Small food and cosmetics packers still fill shipping cases by hand, because the large case packers on sale are too big and too dear for one short line. We are a small machine builder. We want to offer these customers a case packing cell: a guarded automatic machine that takes single cartons from a belt and sets them from above into open cases. Each cell is built to order for one customer's hall, so its layout has to change without new tooling.

Cartons and empty cases arrive at the back, and full cases leave at the front. One operator looks after several machines and must be able to see in. He needs doors for clearing jams, and must be able to take out rejected cartons from the front without stepping inside. A stop or a power cut must not drop a carton. The hall is dry, indoors, and runs two shifts.

| Item | Target or limit |
|---|---|
| Yearly volume | 50 cells |
| Carton (given) | about 100 × 100 × 75 mm |
| Case (given) | 205 × 310 mm, up to 200 mm high |
| Carton belt height (given) | 940 mm |
| Case line height (given) | 610 mm |
| Load at the tool | 6 kg |
| Rate while filling a case | 15 cartons a minute |
| Floor space, doors shut | 2.8 m wide, 4.1 m along the case line |
| Mass | 650 kg |
| Supply | 230 V, 3,000 W; air at 0.5 MPa |
| Guarding | all sides; ISO 13857, and EN 415-10 at the openings |
| Push on the guard | 1,000 N by a person, without reaching a moving part |
| Cost to build | aim of 45,000 dollars |

The designer's answer:

**Where the arm can stand**

The carton belt lies 330 mm above the case line, and both run from back to front. I put the cartons on the left, the cases on the right and the handling machine between them. A gantry would need about 950 mm of travel across, with its beam over both lines. The cartons stay level all the way, so four axes are enough: two upright joints, a lift and a turn. A SCARA arm on a pedestal does that from one spot.

The farthest carton centre in the case is 615 mm from the shoulder axis. Links of 350 and 300 mm reach 650. A 900 mm arm would leave room to spare, but its nose would sweep 952 mm, and the rear face is only 900 mm from the axis.

The small arm sweeps 702 mm, or 650 + 71 = 721 over the corner of a carton. Open sides would need another 850 mm of distance, which makes 2 × (721 + 850) = 3.1 m of width against the 2.8 allowed. So the cage closes in to 2,340 × 1,890 mm and every side gets a pane.

**Bringing the case up to the arm**

With the case on its rollers, the cups would work from about 1,036 mm, just off the belt, down to 689 mm: a stroke of nearly 350. That means a long, slender quill. Instead, five blades rise 160 mm between the rollers, from 10 below their tops, and lift the case by 150. The cups then set a carton down at 600 + 160 + 4 + 75 = 839 mm, and a 235 mm stroke covers 826 to 1,061. A carried carton clears a 200 mm case wall by 26 mm.

The lift cylinder has a 32 mm bore and gives 804 mm² × 0.5 MPa = 400 N. It raises 29 kg, or 284 N. A pop-up stop places the case, and a clamp squares it against a backed fence. The clamp's regulator is set to 0.1 MPa, about 50 N, to spare the board.

**The four axes**

Four 40 mm cups at −60 kPa hold 4 × 75 = 300 N. I limit the tool to 10 m/s² with 6 kg on it, so the cups carry 60 N sideways.

- **Shoulder:** the stretched, loaded arm has about 6.4 kg m², so it needs 6.4 × 10 / 0.65 = 98 N m. A 750 W servo on a size 32 strain-wave unit, 50:1, gives 85 N m rated and 250 peak.
- **Elbow:** the load alone takes 6 × 10 × 0.3 = 18 N m, and I estimate 38 with the forearm. The size 20 unit allows 33 rated and 73 peak. Pushes on the work are limited to 200 N, or 60 N m at the elbow, where the bearing takes 91. A downward pull as hard, with the load on, makes 270 × 0.3 = 81 N m and about 10 more from the forearm's own weight, which leaves no margin. The controller must hold such a pull to 100 N, which makes 170 × 0.3 + 10 = 61 N m.
- **Lift:** about 7 kg hangs on the quill, or 70 N. A 200 W servo drives the ball-screw nut, lead 40 mm, with 140 N rated.
- **Turn:** a 100 W servo with a 5:1 head and a 16:40 belt gives 3.5 N m.

The upright joints need no torque to hold the arm up, and have no brakes. The quill would screw itself down through one held nut, so both nuts have brakes. The lift brake holds 325 N. The turn brake holds 4 N m against 70 × 0.04 / 2π = 0.45.

Link, forearm and base are A356 sand castings, milled at the seats. Cutting the link from solid would start from about 14 kg of metal, and at 50 a year a die would not pay. The forearm's cover is moulded ABS, and that tool is spread thinly.

The pedestal is a 247.5 mm square profile between 20 mm plates, standing on the floor and tied into the cage's floor rails. Against 480 N m of tilting from the arm stands the cell's weight on its castors: about 780 × 9.81 × 0.9 = 6,900 N m.

**Belts and rollers**

The infeed runs at 0.43 m/s to a fixed stop. A paddle on a profile rail pushes each carton across a dead plate onto the pick belt. Its 16 mm cylinder gives 100 N; 6 kg of product need about 47. Crowned aluminium drums track the belts over stainless beds. The infeed's gearmotor gives 14 N m on a 44 mm radius, or 318 N.

Only the middle 25 case rollers are driven, by ribbed belts in a closed trough. Their motor belt passes 2.5 N m, and I estimate 0.9 for 30 kg of cases. The rollers before and after them run free, so the customer's line or the operator has to push cases in, and each case pushes out the one ahead.

**Cage and openings**

A welded frame would need a new jig for each hall. Sawn T-slot profile with a 45 mm pitch changes by a cut length, and laser-cut plates fit any joint. Each cell takes over 120 gussets, more than 6,000 a year, so those are die-cast. The drive hoods are printed in nylon, since 50 a year does not carry a mould.

The panes are 4 mm polycarbonate. Six millimetres would add 13 m² × 2 mm × 1.2 = 31 kg. Under 1,000 N I expect the largest pane to bow about 65 mm. In front, the gap from pane to carried carton is 990 − 721 − 24.5 = 244 mm, so about 180 remains. At the rear door it is 900 − 721 − 24.5 = 154 mm; the smaller pane there bows about 50, which leaves 100.

Cases and cartons need openings, so each has a clear PET hood 860 mm from mouth to end, against an arm's 850. The hoods over the cases top out at 822 mm, only 4 below the lowest cups. Two locked doors give access, and a drawer frame at the front takes a bin for rejects. Drawing it out stops the cell.

**Leads, assembly, service**

The shoulder motor's leads end in the base. The rest pass through an arched conduit and plug into a bracket under the forearm cover, so the cover lifts off with no lead on it. The vacuum hose runs down the hollow quill. The arm's air is taken off ahead of the dump valve, the ejector runs without current, and a check valve holds the vacuum if the air fails.

Floor frame and the first low panes come first, then supports, pedestal, belts and case line. The arm is lowered in while the cage is open above. Hoods, the walls' other slotted panes and the top rails follow, then pusher, drawer, doors and controls. The walls' screwed panes go on near the end, before the pendant, and come off with a key. For a new belt, the bed is unscrewed from its supports and lifted, and the side plates slide off the drum bearings. Guide bars above the belt have to come off first, and on the infeed its hood and the pusher's bridge too.

**Against the brief**

- **Carton, case and line heights:** met. Belt at 940.5 mm, rollers at 610, and the whole case floor is in reach. The customer's belt must reach about 125 mm inside the rear face to meet mine. Two cartons of a full 100 mm side by side leave 5 mm for both walls of the case, so that pattern is to be tested.
- **6 kg:** met on the drive ratings above; shoulder and elbow use their peak range while accelerating. The case lift is sized for a full case of 20 kg, so only three such loads may share a case.
- **15 a minute:** to be tested. A 1.6 m swing at 2.5 m/s takes about 0.9 s each way, and strokes and gripping about 1.3 s: some 3.1 s of the 4.
- **Floor space:** met, 2.53 × 3.68 m over pendant, stop button and conveyor ends.
- **Mass:** missed. I reckon about 780 kg, of which 79 are panes, hoods and their fastenings. With the additions below it nears 800. Will the buyer accept that? I see no cheap way to save 150 kg.
- **Supply:** met narrowly on continuous ratings: 2,000 + 3 × 253 + 120 = 2,879 VA, before the 24 V supply's own losses. Short peaks while the arm speeds up are to be tested. The cylinders are sized at 0.5 MPa.
- **Guarding:** missed on a strict reading of ISO 13857, which wants 2,200 mm where the open top stands at 2,130. The hoods meet the 850 mm. Not settled are the 105 mm under the floor rails; the 28 mm between rollers; and case throats 208 mm high, which rest on EN 415-10. These go to each site's risk assessment. A strip must raise the top to 2,200 mm, skirts must end within 20 mm of the floor, and plates must close the rollers from below along the hoods. If EN 415-10 wants more than 860 mm at the throats, the hoods must reach further out over the free rollers.
- **View, doors, rejects:** view and doors met; the reject drawer still lacks its bin, which must be added.
- **1,000 N push:** to be tested, most of all at the low front pane, 42 mm from the infeed's end drum. A steel bar behind that pane, at the drum's height, must keep it off.
- **No dropped carton:** to be tested. The case lift loses its air at a stop, so a raised case sinks back to the rollers. The door locks must hold, even without current, until an end switch on the lift shows that it is down.
- **Cost:** not costed. Profile cage, sand castings and printed hoods serve it.
- **Volume:** 50 a year suits these processes, the moulded cover least.

Other trade-offs: the other cylinders have no end switches. The arm's buffers are for referencing and slow runs, not for a runaway. The controller must keep a carried carton above the hoods and the folded arm off its own base.

I haven't yet put these changes into the model that follows. All of them hold up its release, and so does the buyer's answer on mass.

design.py (build123d, millimetres) builds the pieces and their assembly, and ends with product, the parts list, where each made piece names the folder of its shop programs. Part 1 of 6:

FILE: design.py
"""SCARA case packing cell: a T-slot cage, a four-axis arm on a pedestal, two product belts and a case conveyor."""

import math
from collections import defaultdict
from contextlib import contextmanager
from functools import cache
from typing import NamedTuple

from build123d import *


# ---------------------------------------------------------------- Sizes: profile system
GRID = 45  # slot pitch
HALF, TWO = GRID / 2, 2 * GRID
SLOT = [(5, 0), (5, 4), (10, 4), (10, 10), (4.5, 15.5)]  # half a T-slot for M8: across, deep
LIP, SKIN, BAR_R, PORT_D, PORT_TAP = SLOT[1][1], 2.2, 3, 6.8, 22  # the port in each cell takes an M8 tap
PLATE_T = 6
CLEAR = {3: 3.4, 4: 4.5, 5: 5.5, 6: 6.6, 8: 9, 10: 11, 12: 13.5}  # ISO 273 medium
PITCH = {3: 0.5, 4: 0.7, 5: 0.8, 6: 1, 8: 1.25, 10: 1.5, 12: 1.75}
CAP_HEAD = {3: (5.5, 2.5), 4: (7, 3), 5: (8.5, 4), 6: (10, 5), 8: (13, 6), 10: (16, 8), 12: (18, 10)}  # ISO 4762: head, key
PLATES = {"Corner plate": (4, 4, 2), "Angle plate": (3, 3, 1), "Square plate": (3, 3, 3), "Splice plate": (4, 2, 2), "Long strap": (3, 1, 1), "Short strap": (2, 1, 1)}  # cells long, high, and across a leg
GUSSETS = {"Small gusset": (45, 45), "Tall gusset": (88, 45), "Large gusset": (88, 88)}  # legs
GUSSET_W, GUSSET_WEB, GUSSET_TOE, GUSSET_DRAFT = 42, 4, 5, 2

# ---------------------------------------------------------------- Sizes: cage
WIDTH, DEPTH, HEIGHT = 2340, 1890, 2025
CASTOR_H, CASTOR_PLATE_T, CASTOR_STEM = 90, 15, 14
BOTTOM = CASTOR_H + CASTOR_PLATE_T
SILL, TOP = BOTTOM + TWO, BOTTOM + HEIGHT  # upper faces of the bottom and top rails
LINTEL, WAIST = TOP - TWO, 1050  # lower faces of the top and waist rails
RIGHT, BACK = WIDTH - TWO, DEPTH - TWO  # inner faces of the far posts
BAY_X, SPINE_X, GATE_X0, GATE_X1, MID_Y = 540, 900, 1485, 2160, 1035  # near faces of the uprights and floor rails
DOOR_GAP, HINGE_OUT, HINGE_L, HINGE_Z, DOOR_SWING = 5, 8, 70, (375, 935, 1300, 1905), 90
DOORS = {"side door": (MID_Y - TWO - 2 * DOOR_GAP, BOTTOM + GRID + DOOR_GAP), "rear door": (GATE_X0 - BAY_X - TWO - 2 * DOOR_GAP, SILL + DOOR_GAP)}  # width, lower edge
LATCH_Z, LOCK_Z, LOCK_REACH, DOOR_SENSOR_Z = 1175, 1315, TWO + DOOR_GAP, 1890  # the lock stands on the post's far slot
KNOB_X, ESCAPE_D = 135, 26  # the handle's knob from the stile's middle, and the escape plunger behind it, which passes the pane
PORTAL_OUT, PORTAL_Z, PORTAL_LEG = 225, 75, 945  # the same at the back
HATCH_X, HATCH_Z = 877.5, 615  # the frame round the reject drawer
DRAWER_X, DRAWER_W, DRAWER_Z, DRAWER_H, DRAWER_L, DRAWER_PULL = 967.5, 495, 237.5, 360, 585, 450
SHELF_Z, SHELF_Y, PROP_Y = 815, (225, 900, 1530), 675  # top and front faces of the rails that carry the belts
GUIDE_Z, GUIDE_X, GUIDE_L, STUB_X, HANGER_X = 980, 115, 810, 410, 315
SENSOR_Z, SENSOR_Y, BRIDGE_Y = 1510, 1350, 810
TRESTLE_Y, TRESTLE_Z, MOTOR_BAR_Z = (450, 1395), 445, 310  # supports of the case conveyor

# ---------------------------------------------------------------- Sizes: pedestal and arm (heights from the arm's foot)
ARM_X, ARM_Y, ARM_Z = 1215, 990, 960
COLUMN, COLUMN_WALL, FLOOR_PLATE, TOP_PLATE, PEDESTAL_T, SEAT_T = 247.5, 6, 405, 275, 20, 10
COLUMN_L = ARM_Z - SEAT_T - 2 * PEDESTAL_T
COLUMN_SLOTS = (HALF - COLUMN / 2, -HALF, HALF, COLUMN / 2 - HALF)
LINK, FOREARM = 350, 300
J1_RANGE, J2_RANGE, J3_RANGE, J4_RANGE = 148, 150, (-220, 15), 720
# Hard stops, 1 and 2 degrees past the ranges: a buffer under the link meets the base's tail, and one on it a lug under the forearm.
# J1 to J3 are mastered against their buffers, and J4 by the tool's clamp
J1_STOP, J1_BUFFER, J2_STOP, J2_BUFFER, STOP_LUG = (147, 0), (10.5, 30, 22), (LINK - 73, 0), (10.1, 16, 6), (80, 52)  # buffers: bore, diameter, height; the lug's reach and width
DRAFT, STOCK, ROOT, PRINT = 2, 2.5, 2.5, 24  # of the sand castings; bosses have a fillet at the root, and cores stand out by a print
FOOT, FOOT_BOLTS, FOOT_Z, FOOT_DOWEL = 184, 150, 22, 56
BASE_R, BASE_TAIL, BASE_W, BASE_Z, BASE_TOP, BASE_WALL = 84, 187, 128, 8, 178, 7
DECK_Z, FLANGE_Z, MOTOR_WAY = 132, 146, 112  # the deck that carries the J1 drive
PANEL_W, PANEL_H, PANEL_Z, PANEL_T, WINDOW = 90, 124, 100, 2, (62, 96)  # connector panel
CONDUIT_X, CONDUIT_D, RELIEF_L, RELIEF_THREAD = -144, 18, 118, 25
J1_Z, J2_Z = 160, 246  # input faces of the reducers
LINK_Z, LINK_TOP, HUB_TOP, HUB_R, ELBOW_R, LINK_W = 180, 228, 250, 74.9, 64, 108
J1_WEB, J2_WEB, LINK_SKIN = 234, 188, 8  # where the screw heads bear
HUB_CAP, HUB_CAP_T, HUB_CAP_PCD, ELBOW_CAP, ELBOW_CAP_T, ELBOW_CAP_PCD = 138, 3, 126, 112, 9, 84
BOSS_Z, TRAY_Z, SEAM, TRAY_FLOOR, TRAY_WALL, CONE_Z, CONE = 230, 237, 274, 244, 5, 203, (25, 20.5)
CONE_RIB, NOSE_BOSS = (66, 7), (FOREARM + 40, 5, 6)  # ribs across the cone; place, radius and height of the boss in front of it
TRAY_PLAN = [(0, 66), (105, 72), (FOREARM, 52)]  # place along the forearm, half width
HOOD_PLAN = [(0, 59), (105, 70), (FOREARM, 48)]
ROOF = [(-70, 369), (28, 430), (110, 430)]  # the back slope and the flat top; an arc falls from there to the nose
ROOF_R, HOOD_EDGE, COVER_WALL, COVER_HOLE = 340, 12, 3, 38
LEDGE = [(-80, 352), (85, 330, 20), (135, 364, 20), (370, 333)]  # the crease along the cover's side
CONDUIT_U, CONDUIT_PLATE, CONDUIT_PCD, PLUG_D = -17, (54, 6), 44, 32  # the conduit unplugs with its plate
BRACKET_Z, BRACKET_POSTS = 410, [(u, s * y) for u, y in ((32, 32), (96, 47)) for s in (-1, 1)]  # the harness bracket under the cover's roof
PORT_U, PORT_Y, PORT_H = (54, 80), 38, 32  # fittings that stand on it, through the cover
J2_DECK, PAD_Z, SPLINE_Z, TOWER_Z, TOWER, NUT_PLATE_T = 260, 253, 257, 298, (37.5, 47), 6  # inside the forearm
QUILL_D, QUILL_BORE, QUILL_Z, QUILL_TOP, LEAD = 20, 14, 130, 581, 40
DISC, COLLAR, COLLAR_Z = (35, 7), (32, 16), 162  # stroke limits: diameter, height
DISC_THREAD, COLLAR_GROOVE, QUILL_BUFFER = (17, 1), (18.6, 4.2), (21, 32, 6)  # the disc is screwed against a shoulder, and the collar's screws stand in a groove
TOOTH, TOOTH_R, TOOTH_TIP, TOOTH_DEEP, PITCH_LINE, BELT_BACK, RIM_T = 5, 1.6, 0.5, 2.16, 0.57, 1.7, 1.5  # HTD 5M, ISO 13050: pitch, radii of groove and tip, depth
J4_PULLEY_Z, J3_PULLEY_Z = 268, 282
J3_U, J4_U = FOREARM - 160, FOREARM - 229  # motor places for belts of 450 and 600
J3_POST, J4_POST, BOARD_POST, MOTOR_PLATE_T = 55, 35, 50, 5
# Four cups of 40 hold 300 N at -60 kPa. With 6 kg the controller keeps the tool under 10 m/s2, which asks 60 of the 120 N that they bear sideways, and 38 N m of J2.
TOOL_D, TOOL_Z, CUP_PLATE_T, CUP_D, CUP_H, CUP_STEP = 92, QUILL_Z - 10, 8, 40, 26, 42  # vacuum tool
SEAL_CORD, SEAL_DEEP, SEAL_WIDE = 2, 1.5, 2.7  # O-rings are squeezed by a quarter, and fill 78 % of their grooves

# Strain-wave units of size 32 and 20, ratio 50: flange, its height, bolt circle, bolts and their size, body, output, length, output circle, its screws
REDUCERS = {"J1": (138, 20, 125, 12, 6, 113, 80, 60, 62, 8), "J2": (93, 16, 82, 8, 5, 72, 52, 46, 38, 6)}
RATIO = 50
# Servos: flange, length, bolt circle, screw, pilot, shaft and its length. Those of J1 and J2 have a lip seal on the shaft, which keeps the reducer's grease out of them
SERVOS = {"J1": (80, 96, 90, 6, 70, 19, 35), "J2": (60, 80, 70, 5, 50, 14, 30), "J3": (60, 60, 70, 5, 50, 14, 30), "J4": (42, 100, 46, 4, 26, 10, 25)}
SERVO_EAR, ENCODER_L, PILOT_H = 7, 18, {"J1": 5, "J2": 5, "J3": 3, "J4": 3}
BRAKES = {"J3": (28, 20, 18), "J4": (19, 14, 10.5)}  # radius, length, radius of the disc: the quill stands only while both nuts are held
SERVO_KEYS = {"J3": (20, -16), "J4": (16, -13)}  # length and middle
# Toothed pulleys: teeth, width, bore, hub and its length
PULLEYS = {"Lift motor pulley": (20, 13.5, 14, 26, 10), "Turn motor pulley": (16, 11.5, 10, 22, 6.6), "Screw nut pulley": (32, 13.5, 25, 0, 0),
           "Spline nut pulley": (40, 11.5, 25, 0, 0), "Belt drive pulley": (32, 13.5, 15, 30, 8)}
KEYED, KEY_SIZES = "Belt drive pulley", {10: (3, 1.8, 1.4), 14: (5, 3, 2.3), 15: (5, 3, 2.3)}  # DIN 6885, by shaft: width, and depth in shaft and hub
FLANGE_T, FLANGE_BORE, FLANGE_PCD = 2, 24, 34  # the keyed pulley's second rim
NUT_RING, NUT_FLANGE, NUT_PCD, NUT_SLEEVE, PULLEY_PCD, PULLEY_WEB, PULLEY_WELL = 56, 72, 64, 43, 33, 7, 41  # ball screw spline 20 x 40
BOARD, BOARD_HOLES, BOARD_T, BOARD_R, BOARD_U = (56, 82), (46, 72), 1.6, 2, 226  # forearm board
BOARD_PLUGS = {"conduit": (-21, -12), "J2": (-4, -30), "J3": (-4, -18), "J4": (11, -24), "J3 brake": (-8, 30), "J4 brake": (-20, 25), "button": (6, 30), "signal": (21, 6), "ejector": (-21, 12)}
PANEL_BOARD, PANEL_BOARD_HOLES, CELL_PEGS = (58, 44), (46, 34), ((-23.2, 6), (23.2, -6))  # battery board, with the holes of an AA holder
PANEL_PLUGS = {"socket": (-4, 18.5), "J1": (-11, 12.5), "conduit": (-7, -18.5)}

# ---------------------------------------------------------------- Sizes: product belts
BELT_Z, BELT_T, DRUM_D, JOURNAL, BEARING = 917, 1.5, 44, 15, (28, 7)  # height of the drums' axes; bearing 6902
BED_T, BED_H, BED_GAP, BED_EDGE, CHEEK_T = 4, 66, 30, 6, 10  # the bed ends a gap short of each drum, and is an edge wider than its belt
BELTS = {"Infeed": (152, 1650), "Pick": (520, 510)}  # width, distance between the end drums
INFEED_X, INFEED_Y, PICK_X = 278, 90, 390
PICK_Y = (SHELF_Y[0] + SHELF_Y[1] + GRID) / 2
# End plates: length, screws, travel inward and outward, the jack's block and its screw. The infeed's tail takes up a belt that is 0.5 % short or long, and 0.3 % of stretch
ENDS = {"end": (128, (-112, -78, -44), 0, 8, -140, 35), "tail": (196, (-158, -110, -62), 10, 26, -212, 60)}
SLACK = {"Infeed": 0, "Pick": 5}  # the near drum's screws stand so far along their slots: the pick tail comes in for a new or short belt, and goes out by the rest for a long one
DEAD_PLATE_LIP = 14  # clears the pick belt with its tail right out
CHEEK_SCREW_Z, JACK_Z, JACK_BLOCK = 5, -4, (12, 32)
# The pick belt is a light one, 3 N/mm for 1 %, and is stretched 0.2 %: 310 N a strand, 0.1 mm of sag in a drum, and over 20 000 hours for the bearing at the drive
CROWN, CROWN_L, END_FLOAT = 0.3, 40, 0.3  # the drums' taper tracks the belt; the seats are deeper by the bed's tolerance
DRIVE_AT, DRIVE_DROP, DRIVE_D, SNUB = 950, 190, 88, (40, 72)  # centre drive of the infeed
FOOT_SCREWS, FEET = (-22, 22), {1: {540: "Low", 715: "Tall"}, -1: {540: "Low", 660: "Low"}}  # in front and behind
MOTOR_AXIS, GEARBOX_L, PICK_DRIVE_BELT = 71, 80, 465
PICK_SPAN, PICK_RISE = (PICK_DRIVE_BELT - PULLEYS[KEYED][0] * TOOTH) / 2, BELT_Z - (SHELF_Z - TWO + MOTOR_AXIS)
PICK_SLOPE = math.asin(PICK_RISE / PICK_SPAN)
PICK_MOTOR_X = PICK_X + BELTS["Pick"][1] - PICK_SPAN * math.cos(PICK_SLOPE)
GUARD_T, HOOD_R, HOOD_Z, PULLEY_OUT, HOOD_FOOT = 2, 33, (3.5, 37), 9.5, 28  # guard of the pick drive, from the gearbox's face
PUSHER_X, PUSHER_L, PUSHER_BORE, PUSHER_STROKE, PADDLE_T = 230, 195, 16, 160, 4  # bore
RAIL, RAIL_X, CARRIAGE, CARRIAGE_X, CARRIAGE_HOLES = (340, 20, 17.5), 335, (77, 44, 30), 245, (36, 32)  # profile rail 20: it bears 200 N m, and a jam gives 21
GATE_Y, PADDLE_Y, EYE_SPACER = 685, (690, 858), 50  # the infeed's stop, the paddle's ends, and what sets the eye between them

# ---------------------------------------------------------------- Sizes: case conveyor
CASE_X, CASE_W, CASE_Z = 1845, 384, 610  # middle, width between the channels, top of the rollers
ROLLER_D, ROLLER_STEP, AXLE = 48, 76.2, 11
TRACKS, TRACK_D, RIB, RIB_DEEP, RIB_BACK = (142, 157, 172), 43, 2.34, 2.2, 2  # PJ belts of three ribs
CHANNEL_H, CHANNEL_FLANGE, STEEL_T = 165, 43, 3  # the height is from the heel to the rollers' tops
ROLLER_PROUD = 2  # a case overhangs the webs, and rides clear of them
WEB_H = CHANNEL_H - ROLLER_PROUD
ROLLERS, SECTION_GAP = {"Outfeed": 10, "Packing": 25, "Supply": 13}, 10  # only the packing section is driven
SECTIONS = {name: (ROLLERS[name], DEPTH / 2 + side * ((ROLLERS[name] + ROLLERS["Packing"]) * ROLLER_STEP / 2 + SECTION_GAP), support)  # rollers, middle, supports from the middle
            for name, side, support in (("Outfeed", -1, 290), ("Packing", 0, 472.5), ("Supply", 1, 400))}
ROLLER_Z, CHANNEL_Z = CASE_Z - ROLLER_D / 2, CASE_Z - CHANNEL_H
STAND_TUBE, STAND_WALL, STAND_TOP, STAND_PAD, STAND_TIE_Z = 40, 2, 400, 4, 170
SPACER, DRIVEN_ROLLER, TRACK_OUT = 25, 4, 16
TROUGH_W, TROUGH_Z, TROUGH_BOLT_Z, LID_Z, LID_SCREW_Z = 62, 42, 28, CHANNEL_H + 3, WEB_H - 4.5  # guard of the rollers' belts, from the channel's heel
GUIDE_EYES, BAR_EYES, LIGHTS = (673, 767, 868), (190, 252), ((230, HALF), (2115, DEPTH - HALF))
CASE, FENCE_X, FENCE_Z = (205, 310), CASE_X - CASE_W / 2 - STEEL_T, 740  # the case's width and length; the face that it is clamped against, and its top
CLAMP_Z, CLAMP_X, CLAMP_RANGE = 655, 1857, (-10, 115)  # the pad closes 8 past a case's width, and opens 87 past the funnel's end
STATION_X, STATION_Y, CASE_EYE_Y, TIE_Y = FENCE_X + CASE[0] / 2, 1059, 925, 810  # middle of a case at the stop, its eye, and the channels' cross tie
# Guided cylinders under the rollers: bore, stroke, the body's width, depth, length and top, the rods' diameter, distance and overhang, the lower port
GUIDED = {"Lift": (32, 160, 120, 42, 225, 330, 20, 84, 60, 180), "Stop": (20, 50, 82, 30, 115, 480, 12, 54, 0, 95)}
BLADE_Z, BLADE_W, BLADE_END, STOP_W, STOP_T = CASE_Z - 10, 170, 148, 120, 4  # blades at rest between the rollers

# ---------------------------------------------------------------- Sizes: clear panes and tunnels of the guard
PANE_T, PANE_R, PANE_GAP = 4, 4, 3  # thickness, radius of all corners, and room round what passes through
PANE_LAP = 13  # depth in a slot; the gasket's soft back fills the rest, and gives with heat
PANE_HOLE, PANE_SLEEVE, POST_THREADS = 18, (15, 28), (12, 16)  # a screwed pane slides under steel sleeves: shank, flange; the posts' stud and tapped hole
GROMMET_HOLE, GROMMET = 20, (11, 26, 2)  # bore, and the rim's diameter and height
LEAD_OUT, MAINS_X, MAINS_Z, STOP_LEAD_Z, PENDANT_LEAD_Z = 30, 2125, 1250, 1200, 1000  # where leads pass the panes; the first is from a post's face
LOCK_LEAD_Z, RESET_LEAD_Z, SENSOR_LEAD_Z = LOCK_Z + 119, 956, DOOR_SENSOR_Z - 89
TUNNEL_L = 860  # from mouth to end: ISO 13857 takes an arm as 850
CASE_ROOF, CASE_WALLS, CASE_THROATS = CASE_Z + 208, (1620, 1980), {"Outfeed": (1642, 1882), "Supply": (1620, 1890)}  # inner faces; the tool passes over the roof at its lowest
INFEED_ROOF, INFEED_FLOOR, INFEED_WALLS = 1036, 889, (INFEED_X - 98, INFEED_X + 98)
DRAWER_SENSOR_Y, DRAWER_SENSOR_Z = PROP_Y - HALF, 510  # upright, right behind its target on the drawer's rear bar

# ---------------------------------------------------------------- The job: cartons or pouches 85 to 150 across and 60 to 90 high, into cases up to 200 high
# The infeed brings a product to its stop, the pusher moves it onto the pick belt, and this takes it to the end stop. A case runs through the funnel to its own stop,
# is squared by the clamp, raised on blades and clamped again. The tool carries the product round the end stop's front end, and sets it down on the case's floor
PRODUCT, PRODUCT_H, BOARD_FLOOR, WAY_OUT_Y, GRIP = 100, 75, 4, 470, FENCE_X + CASE[0] - CLAMP_X


# ---------------------------------------------------------------- Modelling helpers
X, Y, Z = Vector(1, 0, 0), Vector(0, 1, 0), Vector(0, 0, 1)
CUT, MIDDLE = Mode.SUBTRACT, [(0, 0)]


def frame(origin, x=X, z=Z):
    return Location(Plane(origin, x_dir=x, z_dir=z))


def ring(count, diameter, start=0, centre=(0, 0)):
    """Points on a bolt circle."""
    turns = [math.radians(start + 360 * k / count) for k in range(count)]
    return [(centre[0] + diameter / 2 * math.cos(t), centre[1] + diameter / 2 * math.sin(t)) for t in turns]


def corners(long, wide, centre=(0, 0)):
    return [(centre[0] + a * long / 2, centre[1] + b * wide / 2) for a, b in ((1, 1), (-1, 1), (-1, -1), (1, -1))]


def rounds(points, diameter, z0, z1, mode=Mode.ADD, on=Plane.XY):
    """Bosses, or with CUT holes, from z0 to z1 along the plane's normal."""
    return add([on * Pos(x, y, min(z0, z1)) * Solid.make_cylinder(diameter / 2, abs(z1 - z0)) for x, y in points], mode=mode)


def disc(diameter, z0, z1, mode=Mode.ADD, on=Plane.XY):
    return rounds([(0, 0)], diameter, z0, z1, mode, on)


def block(xs, ys, zs, radius=0, about=Axis.Z, mode=Mode.ADD):
    """A box between limits, with the edges along one axis rounded."""
    solid = Pos(min(xs), min(ys), min(zs)) * Solid.make_box(*(max(v) - min(v) for v in (xs, ys, zs)))
    return add(solid.fillet(radius, solid.edges().filter_by(about)) if radius else solid, mode=mode)


def outline(points):
    """A face within points (x, y), or (x, y, radius) where the corner is rounded."""
    face = Face(Wire.make_polygon([p[:2] for p in points]))
    for x, y, *radius in points:
        if radius and radius[0]:
            face = face.fillet_2d(radius[0], [face.vertices().sort_by_distance((x, y, 0))[0]])
    return face


def slab(points, z0, z1, mode=Mode.ADD, on=Plane.XY):
    """An outline extruded from z0 to z1 along the plane's normal."""
    return add(Solid.extrude(on * Pos(0, 0, z0) * outline(points), on.z_dir * (z1 - z0)), mode=mode)


def turned(profile, mode=Mode.ADD, at=Location()):
    """A profile of (radius, z) revolved about z."""
    return add(at * Solid.revolve(Plane.XZ * outline(profile), 360, Axis.Z), mode=mode)


def hexagon(flats, z0, z1, mode=Mode.ADD, on=Plane.XY):
    return slab(ring(6, flats / math.cos(math.pi / 6)), z0, z1, mode, on)


def tapped(points, size, z0, z1, male=False):
    """Threads of a bought part, for the parts list."""
    return [{"male": male, "d": size, "pitch": PITCH.get(size, 1.5), "from": [x, y, z0], "to": [x, y, z1]} for x, y in points]


# ---------------------------------------------------------------- Standard fasteners
@cache
def make_cap_screw(d, length):
    head, key = CAP_HEAD[d]
    with BuildPart() as p:
        turned([(0, -length), (0.39 * d, -length), (d / 2, 0.12 * d - length), (d / 2, 0), (head / 2, 0), (head / 2, 0.9 * d), (0.45 * head, d), (0, d)])
        hexagon(key, 0.45 * d, d, CUT)
    return p.part


@cache
def make_button_screw(d, length):
    head, high = 1.75 * d if d in (6, 8) else 1.9 * d, 0.55 * d
    with BuildPart() as p:
        turned([(0, -length), (d / 2, -length), (d / 2, 0), (head / 2, 0), (head / 2, 0.15 * high), (0.37 * head, 0.7 * high), (0.23 * head, high), (0, high)])
        hexagon(0.62 * d, 0.4 * high, high, CUT)
    return p.part


@cache
def make_flush_screw(d, length):
    with BuildPart() as p:
        turned([(0, -length), (d / 2, -length), (d / 2, -0.62 * d), (1.12 * d, 0), (0, 0)])
        hexagon(0.62 * d, -0.4 * d, 0, CUT)
    return p.part


@cache
def make_set_screw(d, length):
    with BuildPart() as p:
        turned([(0, -length), (0.39 * d, -length), (d / 2, 0.12 * d - length), (d / 2, 0), (0, 0)])
        hexagon(d / 2, -0.45 * d, 0, CUT)
    return p.part


@cache
def make_nut(d):
    flats, high = {4: (7, 3.2), 5: (8, 4.7), 8: (13, 6.8)}[d]
    with BuildPart() as p:
        hexagon(flats, 0, high)
        disc(d, 0, high, CUT)
    return p.part


def nut_holes(count):
    return [(GRID * (k - (count - 1) / 2), 0) for k in range(count)]


@cache
def make_t_nut(count, size=8):
    """Slot nut, single or as a strip; the profile's face is z = 0. A spring leaf on the slot's floor keeps it where it is set; it is one piece with the nut."""
    long, floor = GRID * (count - 1) / 2 + 11, SLOT[-1][1]
    with BuildPart() as p:
        slab([(-4.8, -1), (-4.8, -LIP), (-9.5, -LIP), (-9.5, -9.5), (9.5, -9.5), (9.5, -LIP), (4.8, -LIP), (4.8, -1)], -long, long, on=Plane.YZ)
        slab([(long - 6, -9.5), (long - 1, -floor), (long, -floor), (long - 5, -9.5)], -3, 3, on=Plane.XZ)
        rounds(nut_holes(count), size, -9.5, -1, CUT)
    return p.part


# ---------------------------------------------------------------- Profiles, plates and gussets
def slots_of(side):
    return [GRID * k - side / 2 + HALF for k in range(round(side / GRID))]


def quarter_turn(points, times):
    for _ in range(times):
        points = [(-y, x, *r) for x, y, *r in points]
    return points


def slotted(w, h, slots=slots_of):
    """The outside of a profile with its T-slots."""
    points = []
    for k, (long, wide) in enumerate(((w, h), (h, w)) * 2):
        side = [(-long / 2, -wide / 2, BAR_R)]
        for s in slots(long):
            side += [(s - a, d - wide / 2) for a, d in SLOT] + [(s + a, d - wide / 2) for a, d in SLOT[::-1]]
        points += quarter_turn(side, k)
    return points


def bar_section(w, h):
    """Outside, voids and screw ports of the 45 x 45, 45 x 90 and 90 x 90 profiles."""
    cell, core, neck = 7.5, 15.5, 10  # corner void, and the middle void's half widths
    voids = [corners(cell, cell, c) for c in corners(w - 2 * SKIN - cell, h - 2 * SKIN - cell)]
    arm = [(w / 2 - 17, -core), (w / 2 - 11.5, -neck), (w / 2 - SKIN, -neck), (w / 2 - SKIN, neck), (w / 2 - 11.5, neck), (w / 2 - 17, core)]
    if w == TWO:
        voids.append([p for k in range(4) for p in quarter_turn([*arm, (core, core)], k)])
    elif h == TWO:
        voids.append(arm + quarter_turn(arm, 2))
    return slotted(w, h), voids, [(x, y) for x in slots_of(w) for y in slots_of(h)]


@cache
def make_bar(w, h, length, tapped_ends=0):
    """A sawn length of T-slot profile along z; ports tapped M8 at the foot, or at both ends."""
    outside, voids, ports = bar_section(w, h)
    with BuildPart() as p:
        with BuildSketch() as s:
            add(outline(outside))
            add([outline(v) for v in voids], mode=CUT)
            with Locations(ports):
                Circle(PORT_D / 2, mode=CUT)
        extrude(s.sketch, length, dir=Z)
        for z in (0, length - PORT_TAP)[:tapped_ends]:
            rounds(ports, 8, z, z + PORT_TAP, CUT)
    return p.part


def plate_holes(kind):
    long, high, leg = PLATES[kind]
    return [(HALF + GRID * i, HALF + GRID * j) for i in range(long) for j in range(high) if i < leg or j < leg]


def plate_outline(kind):
    a, b, leg = (GRID * n - 1 for n in PLATES[kind])
    inner = {"Corner plate": [(a, leg, 3), (leg, b, 3)], "Angle plate": [(a, leg, 3), (leg, leg, 5), (leg, b, 3)]}.get(kind, [(a, b, 3)])
    return [(1, 1, 3), (a, 1, 3), *inner, (1, b, 3)]


def flat_plate(points, holes, thick):
    """A cut plate on z = 0. Holes: (x, y, diameter), or (x, y, width, distance between the ends' centres, angle) for a slot."""
    with BuildPart() as p:
        with BuildSketch() as s:
            add(outline(points))
            for x, y, d, *slot in holes:
                with Locations((x, y)):
                    SlotCenterToCenter(slot[0], d, slot[1], mode=CUT) if slot else Circle(d / 2, mode=CUT)
        extrude(s.sketch, thick, dir=Z)
    return p.part


def sized(points, *size):
    return [(x, y, *size) for x, y in points]


@cache
def make_plate(kind):
    return flat_plate(plate_outline(kind), sized(plate_holes(kind), CLEAR[8]), PLATE_T)


def gusset_holes(leg):
    return [(s, 0) for s in (HALF, HALF + GRID) if s < leg]


def gusset_plane(kind):
    """The gusset's open face, on which its die parts; the normal points out of the corner."""
    a, b = GUSSETS[kind]
    return Plane((a, 0, GUSSET_TOE), x_dir=Y, z_dir=Vector(b - GUSSET_TOE, 0, a - GUSSET_TOE))


def gusset_wedge(kind, width):
    lean = 100 * math.tan(math.radians(GUSSET_DRAFT))
    face = gusset_plane(kind)
    return face * Solid.extrude(Plane.XZ.offset(-200) * outline([(-width / 2 + lean, -100), (width / 2 - lean, -100), (width / 2 + lean, 100), (-width / 2 - lean, 100)]), -400 * Y)


def gusset_body(kind):
    a, b = GUSSETS[kind]
    with BuildPart() as p:
        slab([(0, 0, 1.5), (a, 0), (a, GUSSET_TOE), (GUSSET_TOE, b), (0, b)], -GRID, GRID, on=Plane.XZ)
        add(gusset_wedge(kind, GUSSET_W), mode=Mode.INTERSECT)
    return p.part


def gusset_pocket(kind):
    with BuildPart() as p:
        slab([(PLATE_T, PLATE_T), (TWO + 9, PLATE_T), (PLATE_T, TWO + 9)], -GRID, GRID, on=Plane.XZ)
        add(gusset_wedge(kind, GUSSET_W - 2 * GUSSET_WEB), mode=Mode.INTERSECT)
        fillet(p.edges().filter_by(lambda e: min(v.X + v.Z for v in e.vertices()) < 2 * PLATE_T + 1), 1.5)
    return p.part


@cache
def make_gusset(kind):
    """Die-cast corner bracket: legs along x and z, with a web at each side."""
    a, b = GUSSETS[kind]
    with BuildPart() as p:
        add(gusset_body(kind))
        add(gusset_pocket(kind), mode=CUT)
        rounds(gusset_holes(a), CLEAR[8], 0, PLATE_T, CUT)
        rounds([(0, s) for s, _ in gusset_holes(b)], CLEAR[8], 0, PLATE_T, CUT, Plane.YZ)
    return p.part


CASTOR_PLATE = sized(corners(TWO - 2, TWO - 2), 4)


@cache
def make_castor_plate():
    with BuildPart() as p:
        add(flat_plate(CASTOR_PLATE, [(0, 0, 12)], CASTOR_PLATE_T))
        with Locations(Plane.XY.offset(CASTOR_PLATE_T)), Locations(corners(GRID, GRID)):
            CounterSinkHole(CLEAR[8] / 2, 9, CASTOR_PLATE_T, 90)
    return p.part


@cache
def make_castor():
    """Levelling castor with an M12 stem, wound down on its pad; wheel and swivel are one piece with it."""
    with BuildPart() as p:
        turned([(0, 0), (27, 0), (34, 16), (0, 16)], at=Pos(-12, 0))
        turned([(0, 16), (36, 16), (39, 20), (39, 40), (36, 43), (0, 43)], at=Pos(-12, 0))
        rounds([(-12, 0)], 54, 43, 55)
        slab([(-20, 43), (50, 26, 12), (66, 50, 12), (30, 82), (-36, 82), (-36, 60), (-20, 56)], -30, 30, on=Plane.XZ)
        rounds([(48, 32)], 62, -16, 16, on=Plane.XZ)
        rounds([(48, 32)], 20, -34, 34, on=Plane.XZ)
        turned([(0, 82), (37, 82), (37, 86), (33, CASTOR_H), (6, CASTOR_H), (6, CASTOR_H + CASTOR_STEM), (0, CASTOR_H + CASTOR_STEM)])
    return p.part


@cache
def make_foot():
    """Swivel foot, pad 75, with an M8 stem and lock nut."""
    with BuildPart() as p:
        turned([(0, 0), (37.5, 0), (37.5, 9), (30, 14), (7, 17), (7, 26), (4, 26), (4, PORTAL_Z + 16), (0, PORTAL_Z + 16)])
        hexagon(13, PORTAL_Z - 4, PORTAL_Z)
    return p.part


@cache
def make_end_cap():
    with BuildPart() as p:
        slab(sized(corners(GRID, GRID), BAR_R), 0, 3)
        barbs = [p for z in (-10, -7, -4) for p in ((2.8, z), (PORT_D / 2 + 0.02, z + 1.5), (PORT_D / 2 + 0.02, z + 3))]  # as squeezed in the port
        turned([(0, -10), *barbs, (2.8, -1), (2.8, 0), (0, 0)])
    return p.part


# ---------------------------------------------------------------- Door and drawer fittings
HINGE_HOLE = HALF + DOOR_GAP / 2


@cache
def make_hinge_leaf(moving):
    """Half of a door hinge; the pin lies along y, above the mounting face z = 0. It stops at a right angle."""
    side, third = (1 if moving else -1), HINGE_L / 6
    with BuildPart() as p:
        block((side * 8, side * 42), (-HINGE_L / 2, HINGE_L / 2), (0, PLATE_T), 3)
        for y0, y1 in [(-third, third)] if moving else [(-HINGE_L / 2, -third), (third, HINGE_L / 2)]:
            rounds([(0, HINGE_OUT)], 14, y0, y1, on=Plane.XZ)
            block((side * 2, side * 12), (y0, y1), (0, PLATE_T))
        if not moving:
            block((-6, HINGE_OUT - PLATE_T), (third + 1, HINGE_L / 2), (HINGE_OUT, HINGE_OUT + 13))
        rounds([(0, HINGE_OUT)], 6.1 if moving else 6, -HINGE_L / 2, HINGE_L / 2, CUT if moving else Mode.ADD, Plane.XZ)
        rounds([(side * HINGE_HOLE, y) for y, _ in nut_holes(2)], CLEAR[8], 0, PLATE_T, CUT)
    return p.part


LATCH_SCREWS, LOCK_L, LOCK_SLOT = [(0, 0), (0, GRID)], 150, (26, 8, 12)  # slot in the lock's head: deep, wide, floor


@cache
def make_door_latch():
    """Handle unit of a guard lock, with y downward: its plate shuts against the door post, and its tongue stands in the lock's head."""
    tip = LATCH_Z - LOCK_Z + LOCK_L / 2 - LOCK_SLOT[0] + 3
    with BuildPart() as p:
        block((-LOCK_REACH - 15, 165), (-22, 22), (0, PLATE_T), 4)
        block((-20, 20), (0, GRID + 15), (0, PLATE_T), 4)
        block((20, 160), (-20, 20), (PLATE_T, 26), 4)
        turned([(0, 26), (8, 26), (8, 44), (15, 50), (15, 64), (11, 68), (0, 68)], at=Pos(KNOB_X, 0))
        rounds([(KNOB_X, 0)], ESCAPE_D, -GRID, 0)
        block((-LOCK_REACH - 8, 8 - LOCK_REACH), (-22, 22), (PLATE_T, 36), 2)
        block((-LOCK_REACH - 2, 2 - LOCK_REACH), (tip, -22), (LOCK_SLOT[2], 36))
        rounds(LATCH_SCREWS, CLEAR[8], 0, PLATE_T, CUT)
    return p.part


@cache
def make_handle():
    with BuildPart() as p:
        block((-97, 97), (-13, 13), (30, 48), 8, Axis.X)
        for s in (-1, 1):
            block((s * 54, s * 97), (-13, 13), (0, PLATE_T), 4)
            block((s * 82, s * 97), (-13, 13), (PLATE_T, 39), 4)
        rounds([(-1.5 * GRID, 0), (1.5 * GRID, 0)], CLEAR[8], 0, PLATE_T, CUT)
        rounds([(-1.5 * GRID, 0), (1.5 * GRID, 0)], 15, PLATE_T, 48, CUT)
    return p.part


SLIDE_L, SLIDE_T, SLIDE_STEP, SLIDE_EAR = 720, HALF, 225, 40
RUNNER_HOLES = [(2.5 * GRID, 0), (8.5 * GRID, 0)]


@cache
def make_slide_rail(hand):
    """Fixed member of a drawer slide, along x, with its screws below the runner."""
    with BuildPart() as p:
        block((0, SLIDE_L), (hand * 22, -hand * 55), (0, PLATE_T))
        block((0, SLIDE_L), (-22, 22), (PLATE_T, 11))
        block((8, SLIDE_L - 212), (-14, 14), (PLATE_T, 11), mode=CUT)
        rounds(RUNNER_HOLES, 18, 0, PLATE_T, CUT)
        rounds([(HALF + SLIDE_STEP * k, -hand * SLIDE_EAR) for k in range(4)], CLEAR[8], 0, PLATE_T, CUT)
    return p.part


@cache
def make_slide_runner():
    """Moving member, with a carriage in the rail and two screws into the drawer's side."""
    with BuildPart() as p:
        block((0, DRAWER_L), (-20, 20), (SLIDE_T - PLATE_T, SLIDE_T))
        block((8 + DRAWER_PULL, SLIDE_L - 212), (-13.9, 13.9), (PLATE_T + 0.1, SLIDE_T - PLATE_T))
        rounds(RUNNER_HOLES, CLEAR[8], SLIDE_T - PLATE_T, SLIDE_T, CUT)
    return p.part


# ---------------------------------------------------------------- Pedestal
COLUMN_PORTS = [(x, y) for x in COLUMN_SLOTS for y in COLUMN_SLOTS if abs(x) == abs(y) > GRID] + [p for k in range(4) for p in quarter_turn([(0, COLUMN_SLOTS[-1])], k)]
FOOT_DOWELS = [(FOOT_DOWEL, s * FOOT_BOLTS / 2) for s in (-1, 1)]
DOWEL_FIT, DOWEL_SLOT = 6.02, 2  # a hole in the base locates it on the first dowel, and a slot with flanks this long clocks it on the second


def column_section():
    deep, wall = COLUMN / 2 - 32, COLUMN / 2 - COLUMN_WALL
    side = [(deep, -deep), (wall - 8, -deep), (wall, 8 - deep), (wall, -GRID), (deep, -GRID + 12), (deep, GRID - 12), (wall, GRID), (wall, deep - 8), (wall - 8, deep)]
    return slotted(COLUMN, COLUMN, lambda side: COLUMN_SLOTS), [[p for k in range(4) for p in quarter_turn(side, k)]], COLUMN_PORTS


@cache
def make_column():
    outside, voids, ports = column_section()
    with BuildPart() as p:
        slab(outside, 0, COLUMN_L)
        slab(voids[0], 0, COLUMN_L, CUT)
        rounds(ports, PORT_D, 0, COLUMN_L, CUT)
        for z in (0, COLUMN_L - PORT_TAP):
            rounds(ports, 8, z, z + PORT_TAP, CUT)
    return p.part


ANCHORS = corners(FLOOR_PLATE - 60, FLOOR_PLATE - 60)
ANCHOR_SINK, SINK_D, PLATE_SINK = (20, 12), 15, 10  # counterbores for the anchors and for the column's screws
FLOOR_OUTLINE, TOP_OUTLINE = sized(corners(FLOOR_PLATE, FLOOR_PLATE), 15), sized(corners(TOP_PLATE, TOP_PLATE), 10)
EDGE_HOLES, EDGE_TAP, DOWEL_DEEP = [(x, PEDESTAL_T / 2) for x in (-HALF, HALF)], 12, 12


@cache
def make_floor_plate():
    """Lies with z = 0 against the column."""
    with BuildPart() as p:
        slab(FLOOR_OUTLINE, 0, PEDESTAL_T)
        rounds(ANCHORS, CLEAR[12], 0, PEDESTAL_T, CUT)
        rounds(ANCHORS, ANCHOR_SINK[0], 0, ANCHOR_SINK[1], CUT)
        rounds(COLUMN_PORTS, CLEAR[8], 0, PEDESTAL_T, CUT)
        rounds(COLUMN_PORTS, SINK_D, PEDESTAL_T - PLATE_SINK, PEDESTAL_T, CUT)
    return p.part


@cache
def make_top_plate():
    with BuildPart() as p:
        slab(TOP_OUTLINE, 0, PEDESTAL_T)
        rounds(COLUMN_PORTS, CLEAR[8], 0, PEDESTAL_T, CUT)
        rounds(COLUMN_PORTS, SINK_D, PEDESTAL_T - PLATE_SINK, PEDESTAL_T, CUT)
        rounds(corners(FOOT_BOLTS, FOOT_BOLTS), 10, 0, PEDESTAL_T, CUT)
        threads(EDGE_HOLES, 8, TOP_PLATE / 2, -EDGE_TAP, Plane.XZ)
    return p.part


SEAT_PLATE, DOWEL_SEAT = sized(corners(FOOT + 16, FOOT + 16), 12), 5.97


@cache
def make_seat_plate():
    return flat_plate(SEAT_PLATE, sized(corners(FOOT_BOLTS, FOOT_BOLTS), CLEAR[10]) + sized(FOOT_DOWELS, DOWEL_SEAT), SEAT_T)


@cache
def make_dowel(d, length):
    with BuildPart() as p:
        turned([(0, 0), (d / 2 - 0.3, 0), (d / 2, 0.8), (d / 2, length - 0.8), (d / 2 - 0.3, length), (0, length)])
    return p.part


# ---------------------------------------------------------------- Shapes that the castings and belts share
def wrap(wheels, grow=0):
    """The face within a band that runs anticlockwise over wheels (x, y, r); a wheel of negative r lies outside it."""
    wheels = [(Vector(x, y), r + grow) for x, y, r in wheels]
    pairs = list(zip(wheels, wheels[1:] + wheels[:1]))
    normals = [math.atan2((b - a).Y, (b - a).X) - math.acos((r - s) / (b - a).length) for (a, r), (b, s) in pairs]
    on = lambda centre, r, turn: centre + r * Vector(math.cos(turn), math.sin(turn))
    edges = []
    for k, ((a, r), (b, s)) in enumerate(pairs):
        sweep = (normals[k] - normals[k - 1]) % math.tau - math.tau * (r < 0)
        edges += [Edge.make_three_point_arc(*(on(a, r, normals[k - 1] + sweep * t) for t in (0, 0.5, 1))), Edge.make_line(on(a, r, normals[k]), on(b, s, normals[k]))]
    return Face(Wire(edges))


def hull(plan, grow=0):
    """A symmetric outline over circles (x, r) on the x axis."""
    return wrap([(x, 0, r) for x, r in plan + plan[-2:0:-1]], grow)


def drafted(face, z0, z1, draft=DRAFT, edge=0):
    """A prism that narrows from z0 toward z1, with its far edge rounded."""
    with BuildPart() as p:
        add(Solid.extrude_taper(Pos(0, 0, z0) * face if z1 > z0 else Pos(0, 0, z0) * Rot(180, 0, 0) * mirror(face, Plane.XZ, mode=Mode.PRIVATE).face(), Z * (z1 - z0), draft))
        if edge:
            fillet(p.faces().sort_by(Axis.Z)[-1 if z1 > z0 else 0].edges(), edge)
    return p.part


def boss(centre, radius, z0, z1, draft=DRAFT):
    """A round boss or pocket that narrows from z0 toward z1."""
    return Pos(*centre) * Solid.revolve(Plane.XZ * outline([(0, z0), (radius, z0), (radius - abs(z1 - z0) * math.tan(math.radians(draft)), z1), (0, z1)]), 360, Axis.Z)


def round_root(body, radius, z):
    """Fillets the edge at that height where a hub about the origin meets a flat."""
    fillet([e for e in body.edges() if all(abs(p.Z - z) < 0.01 and abs(math.hypot(p.X, p.Y) - radius) < 1.5 for p in (e @ 0, e @ 0.5, e @ 1))], ROOT)


def rooted(centre, radius, floor, z1):
    """A cast boss that stands on a floor with a fillet at its root."""
    way, top = math.copysign(1, z1 - floor), radius - abs(z1 - floor) * math.tan(math.radians(DRAFT))
    profile = [(0, floor - way), (radius + ROOT + 1, floor - way), (radius + ROOT + 1, floor), (radius, floor, ROOT), (top, z1), (0, z1)]
    return Pos(*centre) * Solid.revolve(Plane.XZ * outline(profile), 360, Axis.Z)

def seat(diameter, mouth, floor, centre=(0, 0), lead=0.5):
    """A bored seat with a lead-in at its mouth."""
    r, way = diameter / 2, math.copysign(1, floor - mouth)
    turned([(0, mouth - 4 * way), (r + lead, mouth - 4 * way), (r + lead, mouth), (r, mouth + lead * way), (r, floor), (0, floor)], CUT, Pos(*centre))


def threads(points, size, mouth, depth, on=Plane.XY):
    """Blind tapped holes, drilled three pitches deeper; the sign of depth gives their direction."""
    rounds(points, size, mouth, mouth + depth, CUT, on)
    rounds(points, round(size - PITCH[size], 1), mouth, mouth + depth + math.copysign(3 * PITCH[size], depth), CUT, on)


# ---------------------------------------------------------------- Arm: base
FLOOR_SCREWS = [(x, s * y) for x, y in ((-160, 53), (-85, 53), (52, 53)) for s in (-1, 1)]
PANEL_SCREWS, EARTH_SCREW = corners(PANEL_W - 14, PANEL_H - 14), [(0, -PANEL_H / 2 - 12)]
PANEL_OUTLINE, WINDOW_OUTLINE, TAIL_WALL, BASE_DRAFT = sized(corners(PANEL_W, PANEL_H), 6), sized(corners(*WINDOW), 8), 13, 1.2
PANEL_X = (PANEL_Z - BASE_Z) * math.tan(math.radians(BASE_DRAFT)) - BASE_TAIL
PANEL = Plane((PANEL_X, 0, PANEL_Z), x_dir=-Y, z_dir=(-1, 0, math.tan(math.radians(BASE_DRAFT))))


def base_plan(grow=0):
    tail = BASE_TAIL + 1.2 * grow
    with BuildSketch() as s:
        Circle(BASE_R + grow)
        with Locations((-tail / 2, 0)):
            RectangleRounded(tail, BASE_W + 2 * grow, 19 + grow)
        fillet([v for v in s.vertices() if -BASE_R < v.X < -30], 20 - grow)
    return s.sketch.face()


@cache
def base_casting():
    """The base's outside, with stock on the faces that are milled, and the room within."""
    flange = REDUCERS["J1"][0]
    with BuildPart() as body:
        add(drafted(base_plan(), BASE_Z, BASE_TOP + STOCK, BASE_DRAFT))
        add(drafted(outline(sized(corners(FOOT, FOOT), 20)), BASE_Z, FOOT_Z + STOCK))
        fillet([e for e in body.edges().filter_by_position(Axis.Z, FOOT_Z + STOCK - 0.1, FOOT_Z + STOCK + 0.1) if max(abs((e @ 0.5).X), abs((e @ 0.5).Y)) < BASE_R], ROOT)
        add([drafted(outline(sized(corners(46, 26, (x * 0.88, y * 1.02)), 11)), BASE_Z, -STOCK) for x, y in corners(FOOT_BOLTS, FOOT_BOLTS)])
        add(drafted(Face(Wire.make_circle(flange / 2 - STOCK)), BASE_TOP + STOCK, FLANGE_Z + STOCK, edge=2), mode=CUT)
    with BuildPart() as room:
        add(drafted(base_plan(-BASE_WALL), BASE_Z, DECK_Z, BASE_DRAFT, 4))
        add(drafted(outline(sized(corners(92, BASE_W - 4 * BASE_WALL, (CONDUIT_X + 15, 0)), 10)), DECK_Z - 5, BASE_TOP - 9, edge=3))
        add([Pos(*c) * drafted(Face(Wire.make_circle(7.5)), BASE_Z, FOOT_Z + 4, edge=3) for c in FLOOR_SCREWS], mode=CUT)
        add(boss((0, 0), MOTOR_WAY / 2 - STOCK, DECK_Z - 1, FLANGE_Z + STOCK))
        add(drafted(base_plan(-BASE_WALL), BASE_Z, BASE_Z - PRINT))
        slab(WINDOW_OUTLINE, -TAIL_WALL, 0.2, on=PANEL)
    return body.part, room.part


@cache
def make_base():
    flange, _, pcd, count, size = REDUCERS["J1"][:5]
    with BuildPart() as p:
        add(base_casting()[0])
        add(base_casting()[1], mode=CUT)
        block((-300, 300), (-200, 200), (-10, 0), mode=CUT)
        block((-300, 300), (-200, 200), (BASE_TOP, 200), mode=CUT)
        seat(flange + 0.04, BASE_TOP, FLANGE_Z)
        disc(MOTOR_WAY, DECK_Z - 2, FLANGE_Z, CUT)
        rounds(ring(count, pcd, 15), size, DECK_Z - 1, FLANGE_Z, CUT)
        rounds([(CONDUIT_X, 0)], RELIEF_THREAD, BASE_TOP - 12, BASE_TOP, CUT)
        rounds(corners(FOOT_BOLTS, FOOT_BOLTS), CLEAR[10], 0, FOOT_Z, CUT)
        rounds(corners(FOOT_BOLTS, FOOT_BOLTS), 20, FOOT_Z, FOOT_Z + 2 * STOCK, CUT)
        rounds(FOOT_DOWELS[:1], DOWEL_FIT, 0, DOWEL_DEEP, CUT)
        with BuildSketch() as slot:
            with Locations(FOOT_DOWELS[1]):
                SlotCenterToCenter(DOWEL_SLOT, DOWEL_FIT, 90)
        extrude(slot.sketch, DOWEL_DEEP, dir=Z, mode=CUT)
        threads(FLOOR_SCREWS, 4, BASE_Z, 10)
        rounds(PANEL_SCREWS, 4, -TAIL_WALL, 0, CUT, PANEL)
        rounds(EARTH_SCREW, 5, -TAIL_WALL, 0, CUT, PANEL)
    return p.part


FLOOR_R, FLOOR_ARC, FLOOR_TAIL = BASE_R - 4, math.radians(130), BASE_TAIL - 9
FLOOR_SIDE = [(-FLOOR_TAIL, FLOOR_R * math.sin(FLOOR_ARC), 12), (FLOOR_R * math.cos(FLOOR_ARC), FLOOR_R * math.sin(FLOOR_ARC))]
FLOOR_SIDE += [(FLOOR_R * math.cos(k * FLOOR_ARC / 4) / math.cos(FLOOR_ARC / 4), FLOOR_R * math.sin(k * FLOOR_ARC / 4) / math.cos(FLOOR_ARC / 4), FLOOR_R - 0.1) for k in (3, 1)]
BASE_FLOOR = [(x, -y, *r) for x, y, *r in FLOOR_SIDE] + FLOOR_SIDE[::-1]


@cache
def make_base_floor():
    """Closes the base from below."""
    return flat_plate(BASE_FLOOR, sized(FLOOR_SCREWS, CLEAR[4]), PANEL_T)


PANEL_BOARD_Y, PANEL_STUD = -24, (-22, 7)
PANEL_PORTS = [(-14, 30, 20), (16, 33, 16), (16, 11, 12)]  # power, encoders, air
PANEL_POSTS = corners(*PANEL_BOARD_HOLES, (0, PANEL_BOARD_Y))
PANEL_HOLES = sized(PANEL_SCREWS, CLEAR[4]) + sized(PANEL_POSTS, CLEAR[3]) + [(*PANEL_STUD, CLEAR[5])] + [(x, y, d + 0.4) for x, y, d in PANEL_PORTS]


@cache
def make_connector_panel():
    return flat_plate(PANEL_OUTLINE, PANEL_HOLES, PANEL_T)


def bulkhead(d, high):
    """The body of a panel fitting on a thread of d, with its flange on z = 0."""
    hexagon(d + 3, 0, 3)
    disc(d, -9, high)


@cache
def make_socket(d, high):
    with BuildPart() as p:
        bulkhead(d, high)
        disc(d - 4, high - 6, high, CUT)
        block((d / 2 - 3, d / 2 - 1), (-1, 1), (high - 6, high))  # key
    return p.part


@cache
def make_air_union():
    with BuildPart() as p:
        bulkhead(12, 9)
        disc(4, -9, 9, CUT)
    return p.part


@cache
def make_push_button():
    with BuildPart() as p:
        bulkhead(12, PORT_H - 8)
        disc(8, PORT_H - 8, PORT_H - 6)
    return p.part


@cache
def make_ring(bore, d, high):
    """A plain sleeve, or a buffer."""
    with BuildPart() as p:
        turned([(bore / 2, 0), (d / 2, 0), (d / 2, high), (bore / 2, high)])
    return p.part


LUG_T, LUG_L = 1, 22


@cache
def make_earth_lug(size):
    """Toothed ring terminal that bites through the coat; its lead leaves toward +x."""
    with BuildPart() as p:
        disc(2 * size, 0, LUG_T)
        block((0, LUG_L), (-3, 3), (0, LUG_T))
        rounds([(0, 3)], 5, LUG_L - 10, LUG_L, on=Plane.YZ)
        disc(size + 0.4, 0, LUG_T, CUT)
    return p.part


@cache
def make_lock_nut(d):
    with BuildPart() as p:
        hexagon(d + 4, 0, 4)
        disc(d, 0, 4, CUT)
    return p.part


@cache
def make_relief():
    """Ribbed strain relief of the conduit, with a swivel and an M25 thread."""
    ribs = [p for k in range(10) for z in [24 + 9.5 * k] for p in ((11, z), (13.5 - 0.15 * k, z), (13.5 - 0.15 * k, z + 5), (11, z + 5))]
    with BuildPart() as p:
        turned([(CONDUIT_D / 2 + 0.3, -11), (RELIEF_THREAD / 2, -11), (RELIEF_THREAD / 2, 0), (16, 0), (16, 16), (11, 21), *ribs, (11, RELIEF_L), (CONDUIT_D / 2 + 0.3, RELIEF_L)])
    return p.part


@cache
def make_board(size, holes, pegs=()):
    return flat_plate(sized(corners(*size), BOARD_R), sized(corners(*holes), 3.2) + sized(pegs, 2.6), BOARD_T)


@cache
def make_standoff(d, length, stud=True):
    """Hexagon spacer with a tapped hole above, and a stud or a second hole below."""
    with BuildPart() as p:
        hexagon(1.6 * d + 0.6, 0, length)
        disc(d, -1.6 * d, 0) if stud else disc(d, 0, 2.4 * d, CUT)
        disc(d, length - 2.4 * d, length, CUT)
    return p.part


# ---------------------------------------------------------------- Arm: drives
def flat_of(shaft):
    return shaft / 2 - 1


def tail_screws(axis):
    return ring(2, SERVOS[axis][0] - 15, 90)


def brake_screws():
    return ring(3, 46, 0)


@cache
def make_servo(axis):
    """Case and stator of an AC servo; the flange is z = 0 and the shaft points to -z."""
    flange, length, pcd, screw, pilot, shaft, _ = SERVOS[axis]
    with BuildPart() as p:
        slab(sized(corners(flange, flange), 0.09 * flange), 0, length)
        disc(pilot - 0.01, -PILOT_H[axis], 0)
        for x, y in ring(4, pcd, 45):
            reach = CAP_HEAD[screw][0] / 2 + 1
            block((x - math.copysign(reach, x), 2 * x), (y - math.copysign(reach, y), 2 * y), (SERVO_EAR, length), 2.5, mode=CUT)
        rounds(ring(4, pcd, 45), CLEAR[screw], 0, SERVO_EAR, CUT)
        block((-7, 7), (flange / 2, flange / 2 + 8), (length - 22, length - 6), 2)
        disc(shaft + 0.1, -PILOT_H[axis], length, CUT)
        disc(0.5 * flange + 1, 14, length - 14, CUT)
        rounds(brake_screws(), 4, length - 9, length, CUT) if axis == "J3" else rounds(tail_screws(axis), 3, length - 9, length, CUT)
    return p.part


TAIL_D = 8


@cache
def make_rotor(axis):
    """Shaft with its flat or its key, magnets, and the tail that turns brake and encoder."""
    flange, length, _, _, _, shaft, out = SERVOS[axis]
    end = length + 10 + (BRAKES[axis][1] if axis in BRAKES else 0)
    with BuildPart() as p:
        turned([(0, -out), (shaft / 2 - 0.5, -out), (shaft / 2, 0.5 - out), (shaft / 2, 14.1), (flange / 4, 14.1), (flange / 4, length - 14.1), (shaft / 2, length - 14.1),
                (shaft / 2, length - 1), (TAIL_D / 2, length - 1), (TAIL_D / 2, end), (0, end)])
        block((flat_of(TAIL_D), TAIL_D), (-TAIL_D, TAIL_D), (length, end), mode=CUT)
        if axis in REDUCERS:
            block((flat_of(shaft), shaft), (-shaft, shaft), (-out, -PILOT_H[axis]), mode=CUT)
            disc(5, -out, 12 - out, CUT)
        else:
            key(shaft, *SERVO_KEYS[axis])
    return p.part


@cache
def make_encoder(axis):
    r = SERVOS[axis][0] / 2 - 2
    with BuildPart() as p:
        turned([(4.5, 0), (r, 0), (r, ENCODER_L, 3), (0, ENCODER_L), (0, 11), (4.5, 11)])
        block((-6, 6), (-r - 6, 2 - r), (4, 14), 2)
        rounds(tail_screws(axis), CLEAR[3], 0, 6, CUT)
        rounds(tail_screws(axis), 6.5, 6, ENCODER_L, CUT)
    return p.part


BRAKE_DISC = (3, 6)


@cache
def make_brake(axis):
    """Magnet, springs and plates, drawn released; the J4 brake lies under its encoder's screws."""
    (r, long, inner), (low, high) = BRAKES[axis], BRAKE_DISC
    with BuildPart() as p:
        turned([(4.2, 0), (r, 0), (r, 5), (r - 2, 5), (r - 2, 6), (r, 6), (r, long), (4.2, long), (4.2, high + 0.1), (inner + 0.5, high + 0.1), (inner + 0.5, low - 0.1), (4.2, low - 0.1)])
        if axis == "J3":
            rounds(brake_screws(), CLEAR[4], 0, long, CUT)
            rounds(brake_screws(), 7.5, long - 5, long, CUT)
            rounds(tail_screws(axis), 3, long - 9, long, CUT)
        else:
            rounds(tail_screws(axis), CLEAR[3], 0, long, CUT)
    return p.part


@cache
def make_brake_disc(axis):
    """Its D-bore is pressed on the flat of the rotor's tail."""
    with BuildPart() as p:
        disc(2 * BRAKES[axis][2], *BRAKE_DISC)
        with BuildPart(mode=CUT):
            disc(TAIL_D - 0.02, *BRAKE_DISC)
            block((flat_of(TAIL_D), TAIL_D), (-TAIL_D, TAIL_D), BRAKE_DISC, mode=CUT)
    return p.part


SPIGOT_D, SPIGOT_H = 90, 4  # centres the J1 motor's flange in its reducer


def cup_r(axis):
    return REDUCERS[axis][6] / 2


def seal_d(axis):
    return {"J1": 100, "J2": 58}[axis]


@cache
def make_reducer(axis):
    """Circular spline and outer ring of the cross-roller bearing; the input face is z = 0."""
    flange, high, pcd, count, size, body, _, length, *_ = REDUCERS[axis]
    r, seal = cup_r(axis) + 0.1, seal_d(axis) / 2
    with BuildPart() as p:
        turned([(r, 0), (seal, 0), (seal, SEAL_DEEP), (seal + SEAL_WIDE, SEAL_DEEP), (seal + SEAL_WIDE, 0), (flange / 2 - 0.5, 0), (flange / 2, 0.5), (flange / 2, high), (body / 2, high), (body / 2, length - 6),
                (r, length - 6), (r, length - 8.9), (r + 4.1, length - 13), (r, length - 17.1)])
        rounds(ring(count, pcd, 180 / count), CLEAR[size], 0, high, CUT)
        if axis == "J1":
            seat(SPIGOT_D + 0.01, 0, SPIGOT_H + 0.5, lead=0.3)
    return p.part


def output_screws(axis):
    return ring(8, REDUCERS[axis][8], 22.5)


@cache
def make_reducer_output(axis):
    """Flexspline cup on the inner ring, which is the output flange; teeth, rollers and oil seal are left out."""
    length, size = REDUCERS[axis][7], REDUCERS[axis][9]
    r = cup_r(axis)
    with BuildPart() as p:
        turned([(r - 1.2, 2), (r, 2), (r, length - 17), (r + 4, length - 13), (r, length - 9), (r, length - 0.5), (r - 0.5, length), (0, length), (0, length - 17), (r - 1.2, length - 17)])
        rounds(output_screws(axis), size, length - 15, length, CUT)
    return p.part


def shaft_tip(axis):
    """How far the motor's shaft stands into its reducer."""
    return SERVOS[axis][6] - (J1_Z - FLANGE_Z if axis == "J1" else J2_DECK - J2_Z)


@cache
def make_wave_generator(axis):
    shaft, tip, r = SERVOS[axis][5], shaft_tip(axis), cup_r(axis) - 1.3
    with BuildPart() as p:
        turned([(0, -4), (shaft / 2 + 5, -4), (shaft / 2 + 5, 3), (r, 3), (r, 13), (shaft / 2 + 5, 13), (shaft / 2 + 5, tip + 3), (0, tip + 3)])
        with BuildPart(mode=CUT):
            disc(shaft + 0.02, -4, tip)
            block((flat_of(shaft) + 0.02, shaft), (-shaft, shaft), (-4, tip), mode=CUT)
        disc(CLEAR[5], tip, tip + 3, CUT)
    return p.part


@cache
def make_o_ring(bore):
    with BuildPart() as p:
        Torus((bore + SEAL_CORD) / 2, SEAL_CORD / 2)
    return p.part


def motor_flange_profile():
    r, bore, high, spigot = REDUCERS["J1"][0] / 2 - 0.1, SERVOS["J1"][4] / 2 + 0.005, J1_Z - FLANGE_Z, SPIGOT_D / 2 - 0.005
    top = [(spigot, high), (spigot, high + SPIGOT_H - 0.5), (spigot - 0.5, high + SPIGOT_H), (spigot - 4, high + SPIGOT_H), (spigot - 4, high)]
    seal = [(bore, SEAL_DEEP + 0.3), (bore + 0.3, SEAL_DEEP), (bore + SEAL_WIDE, SEAL_DEEP)]
    return [(bore + SEAL_WIDE, 0), (r - 0.5, 0), (r, 0.5), (r, high - 0.5), (r - 0.5, high), *top, (bore + 0.5, high), (bore, high - 0.5), *seal]


MOTOR_TAP = 8.5  # blind, so that no hole passes the seals


@cache
def make_motor_flange():
    """Spigot and bore are turned in one set-up, and keep the J1 motor within 0.02 of its reducer's axis."""
    _, _, pcd, count, size = REDUCERS["J1"][:5]
    with BuildPart() as p:
        turned(motor_flange_profile())
        rounds(ring(count, pcd, 15), CLEAR[size], 0, J1_Z - FLANGE_Z, CUT)
        threads(ring(4, SERVOS["J1"][2], 45), SERVOS["J1"][3], 0, MOTOR_TAP)
    return p.part


# ---------------------------------------------------------------- Arm: inner link
J1_OUT, J2_OUT = J1_Z + REDUCERS["J1"][7], J2_Z - REDUCERS["J2"][7]
ELBOW = (LINK, 0)
HUB_WELL, ELBOW_WELL, REGISTER = 112, 60, 3  # rooms for the screw heads, and the depth of the reducers' seats
HUB_BORE, J1_STOP_TAP, J2_STOP_TAP = (141, 9), 21, 16  # milled 1.5 clear of the reducer's flange; the threads of the buffers' screws


def at_elbow(points):
    return [(x + LINK, y) for x, y in points]
